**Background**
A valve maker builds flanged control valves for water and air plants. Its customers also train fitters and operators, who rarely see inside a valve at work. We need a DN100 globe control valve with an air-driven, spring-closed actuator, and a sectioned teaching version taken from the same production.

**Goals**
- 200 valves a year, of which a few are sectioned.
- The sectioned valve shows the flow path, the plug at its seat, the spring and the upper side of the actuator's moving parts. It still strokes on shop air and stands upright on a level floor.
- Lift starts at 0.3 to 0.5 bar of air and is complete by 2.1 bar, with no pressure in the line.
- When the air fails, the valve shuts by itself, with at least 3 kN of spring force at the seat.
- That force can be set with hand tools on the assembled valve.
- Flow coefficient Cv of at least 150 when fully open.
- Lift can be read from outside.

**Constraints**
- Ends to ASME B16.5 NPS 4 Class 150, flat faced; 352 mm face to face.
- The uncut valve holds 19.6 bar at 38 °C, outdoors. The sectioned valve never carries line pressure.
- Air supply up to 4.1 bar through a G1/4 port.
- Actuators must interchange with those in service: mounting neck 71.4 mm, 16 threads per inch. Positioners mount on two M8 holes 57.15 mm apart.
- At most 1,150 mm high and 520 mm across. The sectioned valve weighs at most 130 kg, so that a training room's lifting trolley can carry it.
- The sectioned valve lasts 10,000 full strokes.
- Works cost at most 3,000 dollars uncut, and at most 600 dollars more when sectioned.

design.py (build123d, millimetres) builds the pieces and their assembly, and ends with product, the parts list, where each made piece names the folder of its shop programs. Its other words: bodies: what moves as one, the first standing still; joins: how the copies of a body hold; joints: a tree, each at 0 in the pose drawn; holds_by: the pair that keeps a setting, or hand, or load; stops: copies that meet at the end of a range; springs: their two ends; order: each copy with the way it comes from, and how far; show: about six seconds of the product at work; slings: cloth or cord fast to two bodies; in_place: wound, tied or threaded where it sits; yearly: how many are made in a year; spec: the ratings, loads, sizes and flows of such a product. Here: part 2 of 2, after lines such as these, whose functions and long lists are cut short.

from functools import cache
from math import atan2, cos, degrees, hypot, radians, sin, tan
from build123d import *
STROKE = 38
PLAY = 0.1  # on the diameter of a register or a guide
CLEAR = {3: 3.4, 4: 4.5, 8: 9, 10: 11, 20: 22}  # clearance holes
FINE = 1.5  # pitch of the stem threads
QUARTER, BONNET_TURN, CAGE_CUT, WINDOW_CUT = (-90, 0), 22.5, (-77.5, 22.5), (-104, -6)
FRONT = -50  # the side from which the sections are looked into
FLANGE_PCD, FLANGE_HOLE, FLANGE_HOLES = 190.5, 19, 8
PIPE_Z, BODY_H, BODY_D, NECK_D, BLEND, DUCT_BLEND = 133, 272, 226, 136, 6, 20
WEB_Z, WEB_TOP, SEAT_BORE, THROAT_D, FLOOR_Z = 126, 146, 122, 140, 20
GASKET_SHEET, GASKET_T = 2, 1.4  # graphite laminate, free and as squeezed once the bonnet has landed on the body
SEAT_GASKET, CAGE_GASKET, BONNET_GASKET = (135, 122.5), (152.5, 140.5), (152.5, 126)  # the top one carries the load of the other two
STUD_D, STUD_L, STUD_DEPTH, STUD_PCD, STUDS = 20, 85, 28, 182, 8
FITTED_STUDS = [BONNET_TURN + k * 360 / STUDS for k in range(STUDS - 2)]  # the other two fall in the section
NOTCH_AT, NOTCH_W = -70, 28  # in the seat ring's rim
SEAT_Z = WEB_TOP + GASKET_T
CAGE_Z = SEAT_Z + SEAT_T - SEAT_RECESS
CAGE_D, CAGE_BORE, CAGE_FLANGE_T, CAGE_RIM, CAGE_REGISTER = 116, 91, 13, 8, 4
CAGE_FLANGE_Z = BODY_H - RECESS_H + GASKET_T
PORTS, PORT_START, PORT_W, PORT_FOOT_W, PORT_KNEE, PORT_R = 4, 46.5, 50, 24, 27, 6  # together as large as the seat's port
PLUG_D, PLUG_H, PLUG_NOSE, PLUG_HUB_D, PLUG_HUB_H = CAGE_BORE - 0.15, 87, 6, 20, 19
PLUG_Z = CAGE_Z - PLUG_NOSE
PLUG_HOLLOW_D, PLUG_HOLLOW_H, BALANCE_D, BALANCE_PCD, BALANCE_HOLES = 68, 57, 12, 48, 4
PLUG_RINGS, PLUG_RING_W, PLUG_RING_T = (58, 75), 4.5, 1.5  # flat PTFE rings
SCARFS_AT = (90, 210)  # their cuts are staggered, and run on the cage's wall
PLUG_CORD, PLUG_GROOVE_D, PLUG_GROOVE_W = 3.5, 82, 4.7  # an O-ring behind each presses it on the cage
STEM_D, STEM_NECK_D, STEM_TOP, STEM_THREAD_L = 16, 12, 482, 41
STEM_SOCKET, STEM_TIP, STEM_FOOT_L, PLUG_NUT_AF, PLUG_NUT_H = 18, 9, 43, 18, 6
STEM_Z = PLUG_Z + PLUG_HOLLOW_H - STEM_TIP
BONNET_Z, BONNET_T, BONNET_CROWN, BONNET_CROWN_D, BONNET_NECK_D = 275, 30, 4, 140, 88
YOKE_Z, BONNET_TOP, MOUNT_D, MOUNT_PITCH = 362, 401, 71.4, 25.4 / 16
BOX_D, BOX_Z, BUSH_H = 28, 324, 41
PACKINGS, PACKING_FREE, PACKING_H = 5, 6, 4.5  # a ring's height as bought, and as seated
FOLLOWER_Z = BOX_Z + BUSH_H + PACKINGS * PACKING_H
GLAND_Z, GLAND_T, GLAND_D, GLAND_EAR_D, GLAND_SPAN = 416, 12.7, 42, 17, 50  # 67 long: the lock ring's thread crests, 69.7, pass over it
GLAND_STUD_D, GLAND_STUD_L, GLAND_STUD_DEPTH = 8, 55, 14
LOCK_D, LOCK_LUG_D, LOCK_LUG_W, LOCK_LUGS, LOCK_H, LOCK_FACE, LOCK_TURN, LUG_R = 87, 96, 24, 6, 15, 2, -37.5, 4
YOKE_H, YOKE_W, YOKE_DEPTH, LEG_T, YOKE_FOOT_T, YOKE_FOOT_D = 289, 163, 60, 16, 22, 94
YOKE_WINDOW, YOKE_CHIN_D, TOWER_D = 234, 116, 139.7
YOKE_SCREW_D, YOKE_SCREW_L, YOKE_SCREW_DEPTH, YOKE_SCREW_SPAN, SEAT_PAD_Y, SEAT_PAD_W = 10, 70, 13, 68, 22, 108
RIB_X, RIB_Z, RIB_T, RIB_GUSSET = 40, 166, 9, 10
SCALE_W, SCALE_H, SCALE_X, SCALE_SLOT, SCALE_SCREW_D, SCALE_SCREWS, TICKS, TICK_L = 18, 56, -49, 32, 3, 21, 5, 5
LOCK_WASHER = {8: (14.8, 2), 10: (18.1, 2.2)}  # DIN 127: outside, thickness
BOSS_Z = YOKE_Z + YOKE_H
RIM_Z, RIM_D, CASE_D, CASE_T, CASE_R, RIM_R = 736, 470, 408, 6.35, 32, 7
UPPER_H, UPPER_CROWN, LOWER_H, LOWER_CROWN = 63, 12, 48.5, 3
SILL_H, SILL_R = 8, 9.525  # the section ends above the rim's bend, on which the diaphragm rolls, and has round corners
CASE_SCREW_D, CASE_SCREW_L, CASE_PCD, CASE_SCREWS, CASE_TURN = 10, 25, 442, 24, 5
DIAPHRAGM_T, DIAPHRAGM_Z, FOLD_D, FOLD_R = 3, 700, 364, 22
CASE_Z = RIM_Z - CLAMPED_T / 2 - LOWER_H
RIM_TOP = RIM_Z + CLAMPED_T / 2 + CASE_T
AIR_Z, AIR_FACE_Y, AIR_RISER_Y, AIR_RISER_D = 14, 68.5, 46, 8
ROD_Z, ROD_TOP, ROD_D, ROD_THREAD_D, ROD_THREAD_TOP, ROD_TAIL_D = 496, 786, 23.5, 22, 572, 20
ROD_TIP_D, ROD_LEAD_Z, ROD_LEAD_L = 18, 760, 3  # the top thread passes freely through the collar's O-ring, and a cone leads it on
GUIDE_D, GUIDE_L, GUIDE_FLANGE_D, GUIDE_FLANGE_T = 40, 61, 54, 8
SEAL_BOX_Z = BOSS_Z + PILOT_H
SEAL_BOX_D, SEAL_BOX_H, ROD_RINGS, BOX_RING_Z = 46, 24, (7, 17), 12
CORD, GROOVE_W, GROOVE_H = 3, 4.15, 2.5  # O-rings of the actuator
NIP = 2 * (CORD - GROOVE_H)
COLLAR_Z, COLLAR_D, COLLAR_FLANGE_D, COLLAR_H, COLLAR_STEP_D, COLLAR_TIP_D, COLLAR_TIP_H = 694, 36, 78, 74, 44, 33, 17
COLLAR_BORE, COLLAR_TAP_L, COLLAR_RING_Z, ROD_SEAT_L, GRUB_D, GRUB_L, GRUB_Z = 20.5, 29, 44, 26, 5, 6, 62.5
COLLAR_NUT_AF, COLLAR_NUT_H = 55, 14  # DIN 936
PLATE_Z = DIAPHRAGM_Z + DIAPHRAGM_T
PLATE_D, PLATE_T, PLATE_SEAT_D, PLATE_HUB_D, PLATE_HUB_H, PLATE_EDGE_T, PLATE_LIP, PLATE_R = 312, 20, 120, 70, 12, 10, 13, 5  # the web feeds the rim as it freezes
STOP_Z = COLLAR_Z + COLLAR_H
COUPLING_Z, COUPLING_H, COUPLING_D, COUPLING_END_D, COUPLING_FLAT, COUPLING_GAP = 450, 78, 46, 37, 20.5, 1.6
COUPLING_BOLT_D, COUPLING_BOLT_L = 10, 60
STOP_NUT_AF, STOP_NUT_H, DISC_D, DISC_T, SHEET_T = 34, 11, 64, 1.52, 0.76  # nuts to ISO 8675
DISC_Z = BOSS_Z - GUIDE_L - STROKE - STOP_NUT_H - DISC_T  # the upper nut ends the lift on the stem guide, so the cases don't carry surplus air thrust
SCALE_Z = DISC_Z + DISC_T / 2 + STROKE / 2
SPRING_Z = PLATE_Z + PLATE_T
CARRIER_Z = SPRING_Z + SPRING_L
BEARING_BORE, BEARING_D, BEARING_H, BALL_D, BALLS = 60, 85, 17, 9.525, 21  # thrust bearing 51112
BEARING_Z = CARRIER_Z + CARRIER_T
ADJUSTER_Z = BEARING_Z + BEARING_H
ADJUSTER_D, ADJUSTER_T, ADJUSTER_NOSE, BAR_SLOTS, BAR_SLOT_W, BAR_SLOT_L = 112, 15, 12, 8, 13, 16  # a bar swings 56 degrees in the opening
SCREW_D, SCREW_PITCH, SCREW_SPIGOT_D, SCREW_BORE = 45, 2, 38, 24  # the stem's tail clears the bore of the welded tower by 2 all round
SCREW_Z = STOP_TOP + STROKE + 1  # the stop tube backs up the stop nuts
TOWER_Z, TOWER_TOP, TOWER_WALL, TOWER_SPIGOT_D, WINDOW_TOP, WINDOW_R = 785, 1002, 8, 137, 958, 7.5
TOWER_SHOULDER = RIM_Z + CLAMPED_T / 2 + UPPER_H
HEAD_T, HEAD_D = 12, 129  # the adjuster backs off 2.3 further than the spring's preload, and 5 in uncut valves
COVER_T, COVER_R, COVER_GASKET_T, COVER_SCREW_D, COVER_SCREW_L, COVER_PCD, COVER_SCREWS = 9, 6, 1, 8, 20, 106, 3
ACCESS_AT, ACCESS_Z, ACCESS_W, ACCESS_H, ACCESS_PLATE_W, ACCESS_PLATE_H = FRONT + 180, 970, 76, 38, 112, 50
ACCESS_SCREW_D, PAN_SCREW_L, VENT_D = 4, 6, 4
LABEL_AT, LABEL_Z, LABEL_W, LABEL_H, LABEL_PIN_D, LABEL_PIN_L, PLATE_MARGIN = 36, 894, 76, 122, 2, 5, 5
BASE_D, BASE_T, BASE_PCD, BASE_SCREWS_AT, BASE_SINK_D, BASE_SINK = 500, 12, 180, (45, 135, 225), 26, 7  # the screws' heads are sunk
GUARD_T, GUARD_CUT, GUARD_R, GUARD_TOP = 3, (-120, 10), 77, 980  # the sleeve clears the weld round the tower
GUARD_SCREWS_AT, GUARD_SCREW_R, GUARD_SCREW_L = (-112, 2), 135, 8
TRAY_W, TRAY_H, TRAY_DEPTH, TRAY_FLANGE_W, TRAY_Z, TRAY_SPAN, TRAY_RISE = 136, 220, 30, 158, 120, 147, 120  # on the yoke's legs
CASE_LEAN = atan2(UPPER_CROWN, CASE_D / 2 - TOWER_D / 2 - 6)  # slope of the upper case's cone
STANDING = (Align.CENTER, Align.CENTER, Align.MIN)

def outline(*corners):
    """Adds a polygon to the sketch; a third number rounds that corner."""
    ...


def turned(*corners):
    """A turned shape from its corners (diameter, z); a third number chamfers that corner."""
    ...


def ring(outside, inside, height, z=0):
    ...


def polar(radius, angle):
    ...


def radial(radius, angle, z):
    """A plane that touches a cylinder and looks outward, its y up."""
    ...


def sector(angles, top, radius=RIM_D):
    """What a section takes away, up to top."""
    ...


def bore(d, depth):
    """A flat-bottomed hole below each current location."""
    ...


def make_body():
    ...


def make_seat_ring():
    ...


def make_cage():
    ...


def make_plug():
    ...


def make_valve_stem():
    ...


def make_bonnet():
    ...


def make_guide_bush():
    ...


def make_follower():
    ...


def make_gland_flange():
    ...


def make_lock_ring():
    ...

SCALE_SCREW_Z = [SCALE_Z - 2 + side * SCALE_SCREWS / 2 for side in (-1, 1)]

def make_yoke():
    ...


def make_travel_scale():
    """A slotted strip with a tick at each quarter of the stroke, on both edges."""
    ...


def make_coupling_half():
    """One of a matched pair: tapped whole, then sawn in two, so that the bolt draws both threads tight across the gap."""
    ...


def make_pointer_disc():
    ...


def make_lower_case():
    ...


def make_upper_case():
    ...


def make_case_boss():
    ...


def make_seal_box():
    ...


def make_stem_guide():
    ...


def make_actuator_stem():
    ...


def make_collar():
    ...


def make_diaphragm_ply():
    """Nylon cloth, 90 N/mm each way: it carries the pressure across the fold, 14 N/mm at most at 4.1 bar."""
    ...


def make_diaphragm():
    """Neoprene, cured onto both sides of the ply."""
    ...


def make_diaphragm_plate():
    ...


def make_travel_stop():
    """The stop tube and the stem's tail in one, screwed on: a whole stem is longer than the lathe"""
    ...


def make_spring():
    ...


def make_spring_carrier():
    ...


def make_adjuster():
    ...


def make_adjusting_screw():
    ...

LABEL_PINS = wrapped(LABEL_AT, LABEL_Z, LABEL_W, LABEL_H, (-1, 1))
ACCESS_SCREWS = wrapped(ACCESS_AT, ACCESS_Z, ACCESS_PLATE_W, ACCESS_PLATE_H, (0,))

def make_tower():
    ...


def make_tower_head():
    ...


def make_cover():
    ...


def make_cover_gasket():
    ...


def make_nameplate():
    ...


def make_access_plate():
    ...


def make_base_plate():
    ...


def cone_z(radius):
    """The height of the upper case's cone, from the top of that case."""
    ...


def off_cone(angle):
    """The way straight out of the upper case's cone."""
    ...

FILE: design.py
def on_cone(angle, lift):
    """A plane at a screw of the window guard, lift above the upper case's cone."""
    return Plane((*polar(GUARD_SCREW_R + lift * sin(CASE_LEAN), angle), cone_z(GUARD_SCREW_R) + lift * cos(CASE_LEAN)),
                 x_dir=(*polar(1, angle + 90), 0), z_dir=off_cone(angle))

def make_window_guard():
    """Formed in one piece: a skirt and a cone on the upper case, and a sleeve round the tower."""
    inner, sleeve, skin = CASE_D / 2 + PLAY, GUARD_R + GUARD_T, GUARD_T / cos(CASE_LEAN)
    outer, top, foot = inner + GUARD_T, GUARD_TOP - TOWER_SHOULDER, CASE_T + SILL_H - UPPER_H - 0.5
    with BuildPart() as guard:
        with BuildSketch(Plane.XZ):
            outline((GUARD_R, top), (GUARD_R, cone_z(GUARD_R), 5 + GUARD_T), (inner, cone_z(inner), 20), (inner, foot), (outer, foot),
                    (outer, cone_z(outer) + skin, 20 + GUARD_T), (sleeve, cone_z(sleeve) + skin, 5), (sleeve, top))
        revolve(axis=Axis.Z)
        add(sector(GUARD_CUT, top + 1), mode=Mode.INTERSECT)
        with Locations(*[on_cone(a, GUARD_T + 1) for a in GUARD_SCREWS_AT]):
            bore(CLEAR[ACCESS_SCREW_D], 3 * GUARD_T)
    return guard.part


def make_yoke_guard():
    """A tray cemented from sheet, with y up and z out of the yoke; its ends are cut out round the yoke's foot and head."""
    with BuildPart() as guard:
        Box(TRAY_FLANGE_W, TRAY_H, GUARD_T, align=STANDING)
        Box(TRAY_W, TRAY_H, TRAY_DEPTH + GUARD_T, align=STANDING)
        Box(TRAY_W - 2 * GUARD_T, TRAY_H - 2 * GUARD_T, TRAY_DEPTH, align=STANDING, mode=Mode.SUBTRACT)
        for y, d in ((-TRAY_H / 2, YOKE_FOOT_D + 4), (TRAY_H / 2, YOKE_CHIN_D + 2)):
            with Locations((0, y, -YOKE_DEPTH / 2)):
                Cylinder(d / 2, 4 * GUARD_T, rotation=(90, 0, 0), mode=Mode.SUBTRACT)
        with GridLocations(TRAY_SPAN, TRAY_RISE, 2, 2):
            Hole(CLEAR[ACCESS_SCREW_D] / 2)
    return guard.part


# ---------------------------------------------------------------- bought parts

HEX = {8: (13, 5.3, 6.8), 10: (16, 6.4, 8.4), 20: (30, 12.5, 18)}  # across flats, head, nut


def hexagon(flats, height, hole=0):
    with BuildPart() as part:
        with BuildSketch():
            RegularPolygon(flats / 2, 6, major_radius=False)
        extrude(amount=height)
        add(turned((hole, 0), (flats, 0), (1.2 * flats, 0.07 * flats), (1.2 * flats, height - 0.07 * flats), (flats, height), (hole, height)), mode=Mode.INTERSECT)
    return part.part


def shank(d, length):
    return turned((0, 0), (d, 0), (d, -length, 0.6), (0, -length))


def make_bolt(d, length):
    with BuildPart() as bolt:
        add([hexagon(*HEX[d][:2]), shank(d, length)])
    return bolt.part


def make_nut(d):
    return hexagon(HEX[d][0], HEX[d][2], d)


def make_stud(d, length):
    return turned((0, 0), (d, 0, 0.6), (d, -length, 0.6), (0, -length))


def make_pan_screw(d, length):
    head, height = {3: (5.6, 2.4), 4: (8, 3.1)}[d]
    with BuildPart() as screw:
        Cylinder(head / 2, height, align=STANDING)
        fillet(screw.edges().sort_by(Axis.Z)[-1], height / 2)
        add(shank(d, length))
        with Locations((0, 0, height)), PolarLocations(0, 2, angular_range=180):
            Box(d, d / 5, height, mode=Mode.SUBTRACT)
    return screw.part


def make_set_screw():
    with BuildPart() as screw:
        add(shank(GRUB_D, GRUB_L))
        with BuildSketch():
            RegularPolygon(GRUB_D / 4, 6, major_radius=False)
        extrude(amount=-GRUB_L / 2, mode=Mode.SUBTRACT)
    return screw.part


def make_lock_washer(d):
    outside, thickness = LOCK_WASHER[d]
    with BuildPart() as washer:
        add(ring(outside, d + 0.2, thickness))
        with Locations(Location((outside / 2, 0, thickness / 2), (30, 0, 0))):
            Box(outside / 2, 0.5, 4 * thickness, mode=Mode.SUBTRACT)
    return washer.part


def make_o_ring(inside, cord):
    return Torus((inside + cord) / 2, cord / 2)


def make_plug_seal_ring():
    """Scarf-cut, so that it opens over the plug."""
    with BuildPart() as seal:
        add(ring(CAGE_BORE, CAGE_BORE - 2 * PLUG_RING_T, PLUG_RING_W, -PLUG_RING_W / 2))
        with Locations(Location((CAGE_BORE / 2, 0, 0), (60, 0, 0))):
            Box(4 * PLUG_RING_T, 0.3, 4 * PLUG_RING_W, mode=Mode.SUBTRACT)
    return seal.part


def make_gasket(outside, inside, section=None):
    """A flat ring as squeezed; a knife takes out what would lie in the section."""
    with BuildPart() as gasket:
        add(ring(outside, inside, GASKET_T))
        if section:
            add(sector(section, GASKET_SHEET), mode=Mode.SUBTRACT)
    return gasket.part


def make_drive_pin():
    with BuildPart() as pin:
        Cylinder(1.75, 1.2, align=STANDING)
        fillet(pin.edges().sort_by(Axis.Z)[-1], 1.1)
        add(shank(LABEL_PIN_D, LABEL_PIN_L))
    return pin.part


def make_race(inside):
    with BuildPart() as race:
        add(ring(BEARING_D, inside, (BEARING_H - 0.55 * BALL_D) / 2))
        fillet(race.edges().filter_by(GeomType.CIRCLE).group_by(Axis.Z)[0], 1)
        with Locations((0, 0, BEARING_H / 2 + 0.02 * BALL_D - 0.02)):
            Torus((BEARING_BORE + BEARING_D) / 4, 0.52 * BALL_D, mode=Mode.SUBTRACT)
    return race.part


def make_balls():
    track = (BEARING_BORE + BEARING_D) / 2
    with BuildPart() as balls:
        add(ring(track + 1.16 * BALL_D, track - 1.16 * BALL_D, 0.35 * BALL_D, -0.175 * BALL_D))
        with PolarLocations(track / 2, BALLS):
            Sphere(BALL_D / 2)
    return balls.part


def at(z, turn=0):
    return Location((0, 0, z), (0, 0, turn))


FLIP = Rot(180, 0, 0)
COVER_Z = TOWER_TOP + 0.8 * COVER_GASKET_T
COUPLING_MID = COUPLING_Z + COUPLING_H / 2
NUT_Z = PLATE_Z + PLATE_T + PLATE_HUB_H

if __name__ == "__main__":
    studs = [Pos(*polar(STUD_PCD / 2, a)) for a in FITTED_STUDS]

    gland = list(GridLocations(0, GLAND_SPAN, 1, 2))
    corners = list(GridLocations(YOKE_SCREW_SPAN, YOKE_SCREW_SPAN, 2, 2))
    rim = list(PolarLocations(CASE_PCD / 2, CASE_SCREWS, CASE_TURN))
    lid = list(PolarLocations(COVER_PCD / 2, COVER_SCREWS, FRONT))
    plug_ring, seal_ring, rod_ring = make_o_ring(PLUG_GROOVE_D, PLUG_CORD), make_plug_seal_ring(), make_o_ring(ROD_D - NIP, CORD)
    body_stud, body_nut, packing = make_stud(STUD_D, STUD_L), make_nut(STUD_D), ring(BOX_D + 0.5, STEM_D - 0.5, PACKING_H)
    gland_stud, gland_nut = make_stud(GLAND_STUD_D, GLAND_STUD_L), make_nut(GLAND_STUD_D)
    yoke_screw, washer_10, nut_10 = make_bolt(YOKE_SCREW_D, YOKE_SCREW_L), make_lock_washer(10), make_nut(10)
    case_screw, cover_screw, washer_8 = make_bolt(CASE_SCREW_D, CASE_SCREW_L), make_bolt(COVER_SCREW_D, COVER_SCREW_L), make_lock_washer(8)
    scale_screw, access_screw, drive_pin = make_pan_screw(SCALE_SCREW_D, PAN_SCREW_L), make_pan_screw(ACCESS_SCREW_D, PAN_SCREW_L), make_drive_pin()
    stop_nut, coupling_half = hexagon(STOP_NUT_AF, STOP_NUT_H, ROD_THREAD_D), make_coupling_half()
    base_screw, guard_screw, yoke_guard = make_bolt(CASE_SCREW_D, CASE_SCREW_L), make_pan_screw(ACCESS_SCREW_D, GUARD_SCREW_L), make_yoke_guard()
    guard_places = [at(TOWER_SHOULDER) * on_cone(a, GUARD_T).location for a in GUARD_SCREWS_AT] + [
        radial(YOKE_DEPTH / 2 + GUARD_T, side, YOKE_Z + TRAY_Z).location * place
        for side in (-90, 90) for place in GridLocations(TRAY_SPAN, TRAY_RISE, 2, 2)]
    assembly = Compound(children=[
        at(0) * make_body(),  # Body-1
        at(WEB_TOP) * make_gasket(*SEAT_GASKET),  # Seat gasket-1
        at(SEAT_Z, NOTCH_AT) * make_seat_ring(),  # Seat ring-1
        at(CAGE_FLANGE_Z - GASKET_T) * make_gasket(*CAGE_GASKET, (QUARTER[0], CAGE_CUT[1])),  # Cage gasket-1
        at(CAGE_FLANGE_Z + CAGE_FLANGE_T) * make_gasket(*BONNET_GASKET, [angle + BONNET_TURN for angle in QUARTER]),  # Bonnet gasket-1
        at(CAGE_Z, PORT_START) * make_cage(),  # Cage-1
        at(PLUG_Z, FRONT + 90) * make_plug(),  # Plug-1
        *[at(PLUG_Z + z) * plug_ring for z in PLUG_RINGS],  # Plug O-ring
        *[at(PLUG_Z + z, turn) * seal_ring for z, turn in zip(PLUG_RINGS, SCARFS_AT)],  # Plug seal ring
        at(STEM_Z) * make_valve_stem(),  # Valve stem-1
        at(PLUG_Z + PLUG_HOLLOW_H - PLUG_NUT_H) * hexagon(PLUG_NUT_AF, PLUG_NUT_H, STEM_NECK_D),  # Plug nut-1
        at(BONNET_Z, BONNET_TURN) * make_bonnet(),  # Bonnet-1
        *[place * at(BODY_H - STUD_DEPTH + STUD_L) * body_stud for place in studs],  # Body stud
        *[place * at(BONNET_Z + BONNET_T) * body_nut for place in studs],  # Body nut
        at(BOX_Z) * make_guide_bush(),  # Guide bush-1
        *[at(BOX_Z + BUSH_H + k * PACKING_H) * packing for k in range(PACKINGS)],  # Packing ring
        at(FOLLOWER_Z) * make_follower(),  # Follower-1
        at(GLAND_Z) * make_gland_flange(),  # Gland flange-1
        *[place * at(BONNET_TOP - GLAND_STUD_DEPTH + GLAND_STUD_L) * gland_stud for place in gland],  # Gland stud
        *[place * at(GLAND_Z + GLAND_T) * gland_nut for place in gland],  # Gland nut
        at(YOKE_Z) * make_yoke(),  # Yoke-1
        at(YOKE_Z + YOKE_FOOT_T, LOCK_TURN + 180 / LOCK_LUGS) * make_lock_ring(),  # Lock ring-1
        Location((SCALE_X, -RIB_T / 2, SCALE_Z), (90, 0, 0)) * make_travel_scale(),  # Travel scale-1
        *[Location((SCALE_X, -RIB_T / 2 - SHEET_T, z), (90, 0, 0)) * scale_screw for z in SCALE_SCREW_Z],  # Scale screw
        at(BOSS_Z - GUIDE_L) * make_stem_guide(),  # Stem guide-1
        at(SEAL_BOX_Z) * make_seal_box(),  # Seal box-1
        *[at(SEAL_BOX_Z + z) * rod_ring for z in ROD_RINGS],  # Stem O-ring
        at(SEAL_BOX_Z + BOX_RING_Z) * make_o_ring(SEAL_BOX_D - 2 * GROOVE_H, CORD),  # Seal box O-ring-1
        at(BOSS_Z) * make_case_boss(),  # Case boss-1
        at(CASE_Z) * make_lower_case(),  # Lower case-1
        *[place * at(YOKE_Z + YOKE_WINDOW) * FLIP * washer_10 for place in corners],  # Lock washer M10
        *[place * at(YOKE_Z + YOKE_WINDOW - LOCK_WASHER[10][1]) * FLIP * yoke_screw for place in corners],  # Yoke screw
        at(ROD_Z) * make_actuator_stem(),  # Actuator stem-1
        at(COLLAR_Z) * make_collar(),  # Collar-1
        at(COLLAR_Z + COLLAR_RING_Z) * make_o_ring(ROD_TAIL_D - NIP, CORD),  # Collar O-ring-1
        radial(ROD_TAIL_D / 2 + GRUB_L, 90, COLLAR_Z + GRUB_Z).location * make_set_screw(),  # Set screw-1

        at(DIAPHRAGM_Z) * make_diaphragm(),  # Diaphragm-1
        at(DIAPHRAGM_Z) * make_diaphragm_ply(),  # Diaphragm ply-1
        at(PLATE_Z) * make_diaphragm_plate(),  # Diaphragm plate-1
        at(NUT_Z) * hexagon(COLLAR_NUT_AF, COLLAR_NUT_H, COLLAR_D),  # Collar nut-1
        at(STOP_Z, FRONT + 90) * make_travel_stop(),  # Travel stop-1
        at(SPRING_Z) * make_spring(),  # Spring-1
        at(CARRIER_Z) * make_spring_carrier(),  # Spring carrier-1
        at(BEARING_Z) * make_race(BEARING_BORE + 2),  # Bearing housing washer-1
        at(BEARING_Z + BEARING_H / 2) * make_balls(),  # Bearing balls-1
        at(ADJUSTER_Z) * FLIP * make_race(BEARING_BORE),  # Bearing shaft washer-1
        at(ADJUSTER_Z, ACCESS_AT) * make_adjuster(),  # Adjuster-1
        at(SCREW_Z) * make_adjusting_screw(),  # Adjusting screw-1
        at(TOWER_SHOULDER) * make_upper_case(),  # Upper case-1
        at(TOWER_Z) * make_tower(),  # Tower-1
        at(TOWER_TOP - HEAD_T, FRONT) * make_tower_head(),  # Tower head-1
        *[place * at(RIM_TOP) * case_screw for place in rim],  # Case screw
        *[place * at(2 * RIM_Z - RIM_TOP) * FLIP * nut_10 for place in rim],  # Nut M10
        at(TOWER_TOP - 0.1 * COVER_GASKET_T, FRONT) * make_cover_gasket(),  # Cover gasket-1
        at(COVER_Z, FRONT) * make_cover(),  # Cover-1
        *[place * at(COVER_Z + COVER_T) * washer_8 for place in lid],  # Lock washer M8
        *[place * at(COVER_Z + COVER_T + LOCK_WASHER[8][1]) * cover_screw for place in lid],  # Cover screw
        at(LABEL_Z, LABEL_AT) * make_nameplate(),  # Nameplate-1
        *[radial(TOWER_D / 2 + SHEET_T, a, z).location * drive_pin for a, z in LABEL_PINS],  # Drive pin
        at(ACCESS_Z, ACCESS_AT) * make_access_plate(),  # Access plate-1
        *[radial(TOWER_D / 2 + SHEET_T, a, z).location * access_screw for a, z in ACCESS_SCREWS],  # Access screw
        *[at(z, turn) * stop_nut for z, turn in ((DISC_Z - STOP_NUT_H, 10), (DISC_Z + DISC_T, 25))],  # Stop nut
        at(DISC_Z) * make_pointer_disc(),  # Pointer disc-1
        *[at(COUPLING_Z, turn) * coupling_half for turn in (0, 180)],  # Coupling half
        radial(COUPLING_FLAT, 90, COUPLING_MID).location * make_bolt(COUPLING_BOLT_D, COUPLING_BOLT_L),  # Coupling bolt-1
        radial(COUPLING_FLAT, -90, COUPLING_MID).location * washer_10,  # Lock washer M10
        radial(COUPLING_FLAT + LOCK_WASHER[10][1], -90, COUPLING_MID).location * nut_10,  # Nut M10
        at(0) * make_base_plate(),  # Base plate-1
        *[Pos(*polar(BASE_PCD / 2, a)) * at(BASE_SINK) * FLIP * base_screw for a in BASE_SCREWS_AT],  # Base screw
        at(TOWER_SHOULDER) * make_window_guard(),  # Window guard-1
        *[radial(YOKE_DEPTH / 2, side, YOKE_Z + TRAY_Z).location * yoke_guard for side in (-90, 90)],  # Yoke guard
        *[place * guard_screw for place in guard_places],  # Guard screw
    ])


def made(material, finish, **more):
    return {"material": material, "finish": finish, **more}


def thread(male, d, pitch, low, high):
    return {"male": male, "d": d, "pitch": pitch, "from": [0, 0, low], "to": [0, 0, high]}


def copies(name, count, first=1):
    return [f"{name}-{k}" for k in range(first, first + count)]


def put(names, way, travel):
    return {"put": [names] if isinstance(names, str) else names, "from": list(way), "travel": travel}


BLUE, STAINLESS, ZINC, PLAIN_STEEL = "#1f62c4 paint", "stainless steel", "zinc steel", "mild steel S235"
BACKED_OFF = 360 * (TOWER_TOP - HEAD_T - ADJUSTER_Z - ADJUSTER_T) / SCREW_PITCH  # the spring is then free, and the case may be opened
TIGHTEST = -360 * (ADJUSTER_Z - ACCESS_Z + ACCESS_H / 2) / SCREW_PITCH  # as far down as a bar reaches; the thread itself runs on until the coils close
UP, DOWN, NEAR, FAR = (0, 0, 1), (0, 0, -1), (0, -1, 0), (0, 1, 0)
BEARING = {"bought": "thrust ball bearing 51112, 60 x 85 x 17", "material": "bearing steel 100Cr6", "finish": "ground steel"}
MADE = {
    "Body": made("cast steel", BLUE),
    "Seat ring": made("stainless steel 420", STAINLESS),
    "Cage": made("stainless steel 316", STAINLESS),
    "Plug": made("stainless steel 420", STAINLESS, threads=[thread(False, STEM_NECK_D, FINE, PLUG_HOLLOW_H, PLUG_H + PLUG_HUB_H - STEM_SOCKET)]),
    "Valve stem": made("stainless steel 316", STAINLESS, threads=[
        thread(True, STEM_NECK_D, FINE, 0, STEM_FOOT_L), thread(True, STEM_D, FINE, STEM_TOP - STEM_Z - STEM_THREAD_L, STEM_TOP - STEM_Z)]),
    "Bonnet": made("cast steel", BLUE, threads=[thread(True, MOUNT_D, MOUNT_PITCH, YOKE_Z + YOKE_FOOT_T - 3 - BONNET_Z, BONNET_TOP - BONNET_Z)]),
    "Guide bush": made("stainless steel 420", STAINLESS),
    "Follower": made("stainless steel 316", STAINLESS),
    "Gland flange": made("stainless steel 304", STAINLESS),
    "Yoke": made("ductile iron", BLUE),
    "Lock ring": made(PLAIN_STEEL, ZINC, threads=[thread(False, MOUNT_D, MOUNT_PITCH, 0, LOCK_H)]),
    "Travel scale": made("stainless steel 304", "dark grey steel"),
    "Stem guide": made("phosphor bronze", "bronze"),
    "Seal box": made("stainless steel 420", STAINLESS),
    "Case boss": made(PLAIN_STEEL, BLUE),
    "Lower case": made("structural steel S355", BLUE),
    "Actuator stem": made("stainless steel 316", STAINLESS, threads=[
        thread(True, ROD_THREAD_D, FINE, 0, ROD_THREAD_TOP - ROD_Z), thread(True, ROD_THREAD_D, FINE, COLLAR_Z - ROD_Z, COLLAR_Z - ROD_Z + ROD_SEAT_L),
        thread(True, ROD_TIP_D, FINE, STOP_Z - ROD_Z - 2, ROD_TOP - ROD_Z)]),
    "Collar": made(PLAIN_STEEL, ZINC, threads=[
        thread(False, ROD_THREAD_D, FINE, 0, COLLAR_TAP_L), thread(True, COLLAR_D, FINE, NUT_Z - COLLAR_Z - 4, COLLAR_H - COLLAR_TIP_H)]),
    "Diaphragm": made("rubber CR", "black rubber"),
    "Diaphragm ply": made("fabric", "black fabric"),
    "Diaphragm plate": made("aluminium A356", "black paint"),  # heat treated to T6 by the foundry
    "Travel stop": made("stainless steel 303", STAINLESS, threads=[thread(False, ROD_TIP_D, FINE, 0, ROD_TOP - STOP_Z + 2 * FINE)]),
    "Spring": made("spring steel", "#ffc800 paint"),  # ends ground flat, solid at 148; chrome-vanadium, coiled hot, peened and preset
    "Spring carrier": made("steel C45", ZINC),
    "Adjuster": made("cast iron", "blackened steel", threads=[thread(False, SCREW_D, SCREW_PITCH, -ADJUSTER_NOSE, ADJUSTER_T)]),
    "Adjusting screw": made(PLAIN_STEEL, "blackened steel", threads=[thread(True, SCREW_D, SCREW_PITCH, 0, TOWER_TOP - HEAD_T - SCREW_Z)]),
    "Upper case": made("structural steel S355", BLUE),
    "Tower": made("structural steel S355", BLUE),
    "Tower head": made(PLAIN_STEEL, BLUE),
    "Cover gasket": made("rubber CR", "black rubber"),
    "Cover": made("aluminium 6061-T6", BLUE),
    "Nameplate": made("stainless steel 304", STAINLESS),
    "Access plate": made("stainless steel 304", STAINLESS),
    "Pointer disc": made("stainless steel 304", STAINLESS),
    "Base plate": made("aluminium 6061-T6", "black paint"),
    "Window guard": made("polycarbonate", "clear plastic"),
    "Yoke guard": made("polycarbonate", "clear plastic"),
    "Coupling half": made("stainless steel 304", STAINLESS, threads=[
        thread(False, STEM_D, FINE, 0, STEM_TOP - COUPLING_Z + 3), thread(False, ROD_THREAD_D, FINE, ROD_Z - COUPLING_Z - 3, COUPLING_H)]),
}
BOUGHT = {
    **{name: {"bought": f"graphite ring gasket with a 316 core, {outside:g} x {inside:g} x {GASKET_SHEET}", "material": "graphite",
              "finish": "dark grey plastic", "grams": grams}
       for name, (outside, inside), grams in (("Seat gasket", SEAT_GASKET, 7), ("Cage gasket", CAGE_GASKET, 5), ("Bonnet gasket", BONNET_GASKET, 12))},
    "Plug O-ring": {"bought": f"ORING {PLUG_GROOVE_D}x{PLUG_CORD}", "material": "rubber FKM"},
    "Plug seal ring": {"bought": f"scarf-cut piston seal ring, carbon-filled PTFE, {CAGE_BORE} x {PLUG_RING_W} x {PLUG_RING_T}", "material": "PTFE",
                       "finish": "grey plastic", "grams": 4, "flexible": True},
    "Stem O-ring": {"bought": f"ORING {ROD_D - NIP:g}x{CORD}", "material": "rubber NBR"},
    "Seal box O-ring": {"bought": f"ORING {SEAL_BOX_D - 2 * GROOVE_H:g}x{CORD}", "material": "rubber NBR"},
    "Collar O-ring": {"bought": f"ORING {ROD_TAIL_D - NIP:g}x{CORD}", "material": "rubber NBR"},
    "Packing ring": {"bought": f"braided graphite packing ring {STEM_D} x {BOX_D} x {PACKING_FREE}", "material": "braided graphite cord", "finish": "black rubber", "grams": 3.5},
    "Plug nut": {"bought": f"ISO4035 M{STEM_NECK_D}x{FINE}", "material": "stainless steel 316", "finish": STAINLESS},
    "Drive pin": {"bought": "grooved pin 2 x 5, round head, steel, ISO 8746", "material": "mild steel", "finish": ZINC, "grams": 0.2},

    "Lock washer M8": {"bought": "spring lock washer M8, DIN 127 B, 8.1 x 14.8 x 2", "material": "spring steel", "finish": ZINC, "grams": 1.8},
    "Lock washer M10": {"bought": "spring lock washer M10, DIN 127 B, 10.2 x 18.1 x 2.2", "material": "spring steel", "finish": ZINC, "grams": 3},
    "Body stud": {"bought": f"ROD M{STUD_D}x{STUD_L}", "finish": "yellow zinc steel"},
    "Body nut": {"bought": f"ISO4032 M{STUD_D}", "finish": "yellow zinc steel"},
    "Gland stud": {"bought": f"ROD M{GLAND_STUD_D}x{GLAND_STUD_L}"},
    "Gland nut": {"bought": f"ISO4032 M{GLAND_STUD_D}"},
    "Yoke screw": {"bought": f"ISO4017 M{YOKE_SCREW_D}x{YOKE_SCREW_L}"},
    "Case screw": {"bought": f"ISO4017 M{CASE_SCREW_D}x{CASE_SCREW_L}"},
    "Cover screw": {"bought": f"ISO4017 M{COVER_SCREW_D}x{COVER_SCREW_L}"},
    "Coupling bolt": {"bought": f"ISO4017 M{COUPLING_BOLT_D}x{COUPLING_BOLT_L}"},
    "Nut M10": {"bought": "ISO4032 M10"},
    "Scale screw": {"bought": f"ISO7045 M{SCALE_SCREW_D}x{PAN_SCREW_L}"},
    "Access screw": {"bought": f"ISO7045 M{ACCESS_SCREW_D}x{PAN_SCREW_L}"},
    "Guard screw": {"bought": f"ISO7045 M{ACCESS_SCREW_D}x{GUARD_SCREW_L}"},
    "Base screw": {"bought": f"ISO4017 M{CASE_SCREW_D}x{CASE_SCREW_L}"},
    "Set screw": {"bought": f"ISO4026 M{GRUB_D}x{GRUB_L}"},
    "Stop nut": {"bought": "thin nut M22x1.5, ISO 8675", "material": "steel", "finish": ZINC, "grams": 53, "threads": [thread(False, ROD_THREAD_D, FINE, 0, STOP_NUT_H)]},
    "Collar nut": {"bought": "thin nut M36x1.5, DIN 936", "material": "steel", "finish": ZINC, "grams": 175, "threads": [thread(False, COLLAR_D, FINE, 0, COLLAR_NUT_H)]},
    "Bearing housing washer": {**BEARING, "grams": 107},
    "Bearing balls": {**BEARING, "grams": 72},
    "Bearing shaft washer": {**BEARING, "grams": 110},
}

product = {
    "name": "Globe control valve DN100 with diaphragm actuator, sectioned",
    "yearly": 200,  # valves of this size; only a few of them are sectioned
    "pieces": {**{name: {"folder": name.lower().replace(" ", "_"), **piece} for name, piece in MADE.items()}, **BOUGHT},
    "bodies": {
        "frame": ["Body-1"],
        "stem": ["Plug-1", *copies("Plug O-ring", 2), *copies("Plug seal ring", 2), "Valve stem-1", "Plug nut-1", *copies("Coupling half", 2),
                 "Coupling bolt-1", "Lock washer M10-5", f"Nut M10-{CASE_SCREWS + 1}", *copies("Stop nut", 2), "Pointer disc-1", "Actuator stem-1",
                 "Collar-1", "Collar O-ring-1", "Set screw-1", "Diaphragm plate-1", "Collar nut-1", "Travel stop-1"],
        "adjuster": ["Adjuster-1", "Bearing shaft washer-1"],
        "carrier": ["Spring carrier-1", "Bearing housing washer-1"],
        "balls": ["Bearing balls-1"],
    },
    "joins": [
        ["Case boss-1", "Lower case-1", "weld"], ["Tower-1", "Upper case-1", "weld"],  # 6 mm MIG fillets, at the tower on both sides; not drawn
        ["Tower head-1", "Tower-1", "weld"], ["Adjusting screw-1", "Tower head-1", "weld"],  # in bevels, dressed flush
        ["Diaphragm-1", "Diaphragm ply-1", "overmould"],
        *[[pin, "Tower-1", "press"] for pin in copies("Drive pin", 4)],
    ],
    "joints": [
        {"name": "lift", "type": "slide", "on": "frame", "moves": "stem", "at": [0, 0, BOSS_Z], "axis": UP, "range": [0, STROKE], "holds_by": "load"},  # air against the spring
        {"name": "preload", "type": "screw", "on": "frame", "moves": "adjuster", "at": [0, 0, ADJUSTER_Z], "axis": UP, "pitch": SCREW_PITCH,
         "range": [TIGHTEST, BACKED_OFF]},
        {"name": "thrust bearing", "type": "hinge", "on": "adjuster", "moves": "carrier", "at": [0, 0, BEARING_Z], "axis": UP},
        {"name": "ball cage", "type": "hinge", "on": "adjuster", "moves": "balls", "at": [0, 0, BEARING_Z], "axis": UP},
    ],
    "stops": [{"joint": "lift", "at": 0, "between": ["Plug-1", "Seat ring-1"]}, {"joint": "lift", "at": STROKE, "between": ["Stop nut-2", "Stem guide-1"]},
              {"joint": "preload", "at": BACKED_OFF, "between": ["Adjuster-1", "Tower head-1"]}],
    "springs": [{"copy": "Spring-1", "from": ["stem", [0, 0, SPRING_Z]], "to": ["carrier", [0, 0, CARRIER_Z]]}],
    "slings": [["Diaphragm-1", "frame", "stem"], ["Diaphragm ply-1", "frame", "stem"]],  # it rolls between plate and case, and drives the stem
    "order": [
        {"put": ["Body-1"]},
        put("Base plate-1", DOWN, 60), put(copies("Base screw", len(BASE_SCREWS_AT)), DOWN, 60),
        put("Seat gasket-1", UP, 140), put("Seat ring-1", UP, 160), put("Cage gasket-1", UP, 20), put("Cage-1", UP, 130),
        {"group": "plug", "steps": [{"put": ["Plug-1"]}, *[put(f"{name}-{k}", UP, 60) for k in (1, 2) for name in ("Plug O-ring", "Plug seal ring")],
                                    put("Valve stem-1", UP, 70), put("Plug nut-1", DOWN, 70)]},
        put("@plug", UP, 150), put("Bonnet gasket-1", UP, 210), put(copies("Body stud", 6), UP, 40), put("Bonnet-1", UP, 220), put(copies("Body nut", 6), UP, 30),
        put("Guide bush-1", UP, 170), *[put(name, UP, 130) for name in copies("Packing ring", PACKINGS)], put("Follower-1", UP, 100),
        put(copies("Gland stud", 2), UP, 30), put("Gland flange-1", UP, 80), put(copies("Gland nut", 2), UP, 20),
        {"group": "lower case", "steps": [{"put": ["Case boss-1"]}, put("Lower case-1", UP, 20)]},
        {"group": "seal box", "steps": [{"put": ["Seal box-1"]}, put("Stem O-ring-1", DOWN, 20), put("Stem O-ring-2", UP, 20), put("Seal box O-ring-1", UP, 20)]},
        {"group": "yoke", "steps": [{"put": ["Yoke-1"]}, put("Stem guide-1", UP, 70), put("@seal box", UP, 20), put("@lower case", UP, 40),
                                    *[{"put": [f"{name}-{k}", f"{name}-{k + 2}"], "path": [[0, 0, -down], [0, side * 80, 0]]}
                                      for name, down in (("Lock washer M10", 20), ("Yoke screw", 80)) for k, side in ((1, -1), (2, 1))],
                                    put("Travel scale-1", NEAR, 60), put(copies("Scale screw", 2), NEAR, 60)]},
        put("@yoke", UP, 140), {"put": ["Lock ring-1"], "path": [[0, 0, 110], [0, -120, 0]]},
        {"group": "moulding", "steps": [{"put": ["Diaphragm ply-1"]}, {"put": ["Diaphragm-1"], "in_place": "poured"}]},
        {"group": "diaphragm", "steps": [{"put": ["Collar-1"]}, put("Collar O-ring-1", UP, 30), put("Actuator stem-1", DOWN, 200), put("Set screw-1", FAR, 30),
                                         put("@moulding", UP, 200), put("Diaphragm plate-1", UP, 200), put("Collar nut-1", UP, 170)]},
        put("@diaphragm", UP, 260), put("Travel stop-1", UP, 140), put("Spring-1", UP, 180), put("Spring carrier-1", UP, 30),
        put(["Bearing housing washer-1", "Bearing balls-1", "Bearing shaft washer-1"], UP, 20),
        {"group": "upper case", "steps": [{"put": ["Tower head-1"]}, put("Adjusting screw-1", DOWN, 30), put("Tower-1", DOWN, 140), put("Upper case-1", DOWN, 30),
                                          put("Adjuster-1", DOWN, 250)]},
        put("@upper case", UP, 240), put(copies("Case screw", CASE_SCREWS), UP, 30),
        *[{"put": copies("Nut M10", CASE_SCREWS // 2, first), "path": [[0, 0, -20], [0, side * 80, 0]]}
          for first, side in ((1, 1), (CASE_SCREWS // 2 + 1, -1))],
        put("Cover gasket-1", UP, 10), put("Cover-1", UP, 10), put(copies("Lock washer M8", 3), UP, 10), put(copies("Cover screw", 3), UP, 30),
        put("Nameplate-1", (*polar(1, LABEL_AT), 0), 30), *[put(name, (*polar(1, a), 0), 15) for name, (a, _) in zip(copies("Drive pin", 4), LABEL_PINS)],
        put("Access plate-1", (*polar(1, ACCESS_AT), 0), 30), *[put(name, (*polar(1, a), 0), 15) for name, (a, _) in zip(copies("Access screw", 2), ACCESS_SCREWS)],
        # From here on, air at 0.31 bar holds the actuator stem off the case's boss, at the height at which it is coupled
        *[{"put": [name], "path": [[0, 0, STEM_TOP + 2 - z], [0, -100, 0]]}
          for name, z in (("Stop nut-2", DISC_Z + DISC_T), ("Pointer disc-1", DISC_Z), ("Stop nut-1", DISC_Z - STOP_NUT_H))],
        put("Coupling half-1", NEAR, 60), put("Coupling half-2", FAR, 60), put("Coupling bolt-1", FAR, 70), put("Lock washer M10-5", NEAR, 30),
        put(f"Nut M10-{CASE_SCREWS + 1}", NEAR, 30),
        put("Window guard-1", (*polar(1, sum(GUARD_CUT) / 2), 0), 200),
        *[put(f"Guard screw-{k}", off_cone(a), 20) for k, a in enumerate(GUARD_SCREWS_AT, 1)],
        put("Yoke guard-1", NEAR, 80), put(copies("Guard screw", 4, 3), NEAR, 20),
        put("Yoke guard-2", FAR, 80), put(copies("Guard screw", 4, 7), FAR, 20),
    ],
    "show": [{"move": {"lift": STROKE}, "seconds": 2}, {"move": {"lift": STROKE / 2}, "seconds": 1.2}, {"move": {"lift": 0.75 * STROKE}, "seconds": 1},
             {"move": {"lift": 0}, "seconds": 1.8}],
    "spec": {  # the air chamber works; the sectioned shell carries no line pressure, and is open towards the plug
        "size": [BASE_D, BASE_D, 1020], "grams": 118000,
        "mates": [["Body-1", f"PCD {FLANGE_PCD}"], ["Case boss-1", "G1/4"]],
        "loads": [{"in": "Lower case-1", "bar": 4.1}],
        "flows": [{"of": "air", "bar": 4.1, "in": [0, AIR_FACE_Y - 2, BOSS_Z + AIR_Z], "out": [0, PLATE_D / 4, DIAPHRAGM_Z - 3], "bore": 6}],  # a closed chamber that vents by its inlet
        "work": [{"drive": "lift", "by": "fluid", "out": "lift", "travel": STROKE, "newtons": 3000, "rated": 40000}],  # seat load, and air thrust at 4.1 bar
    },
}
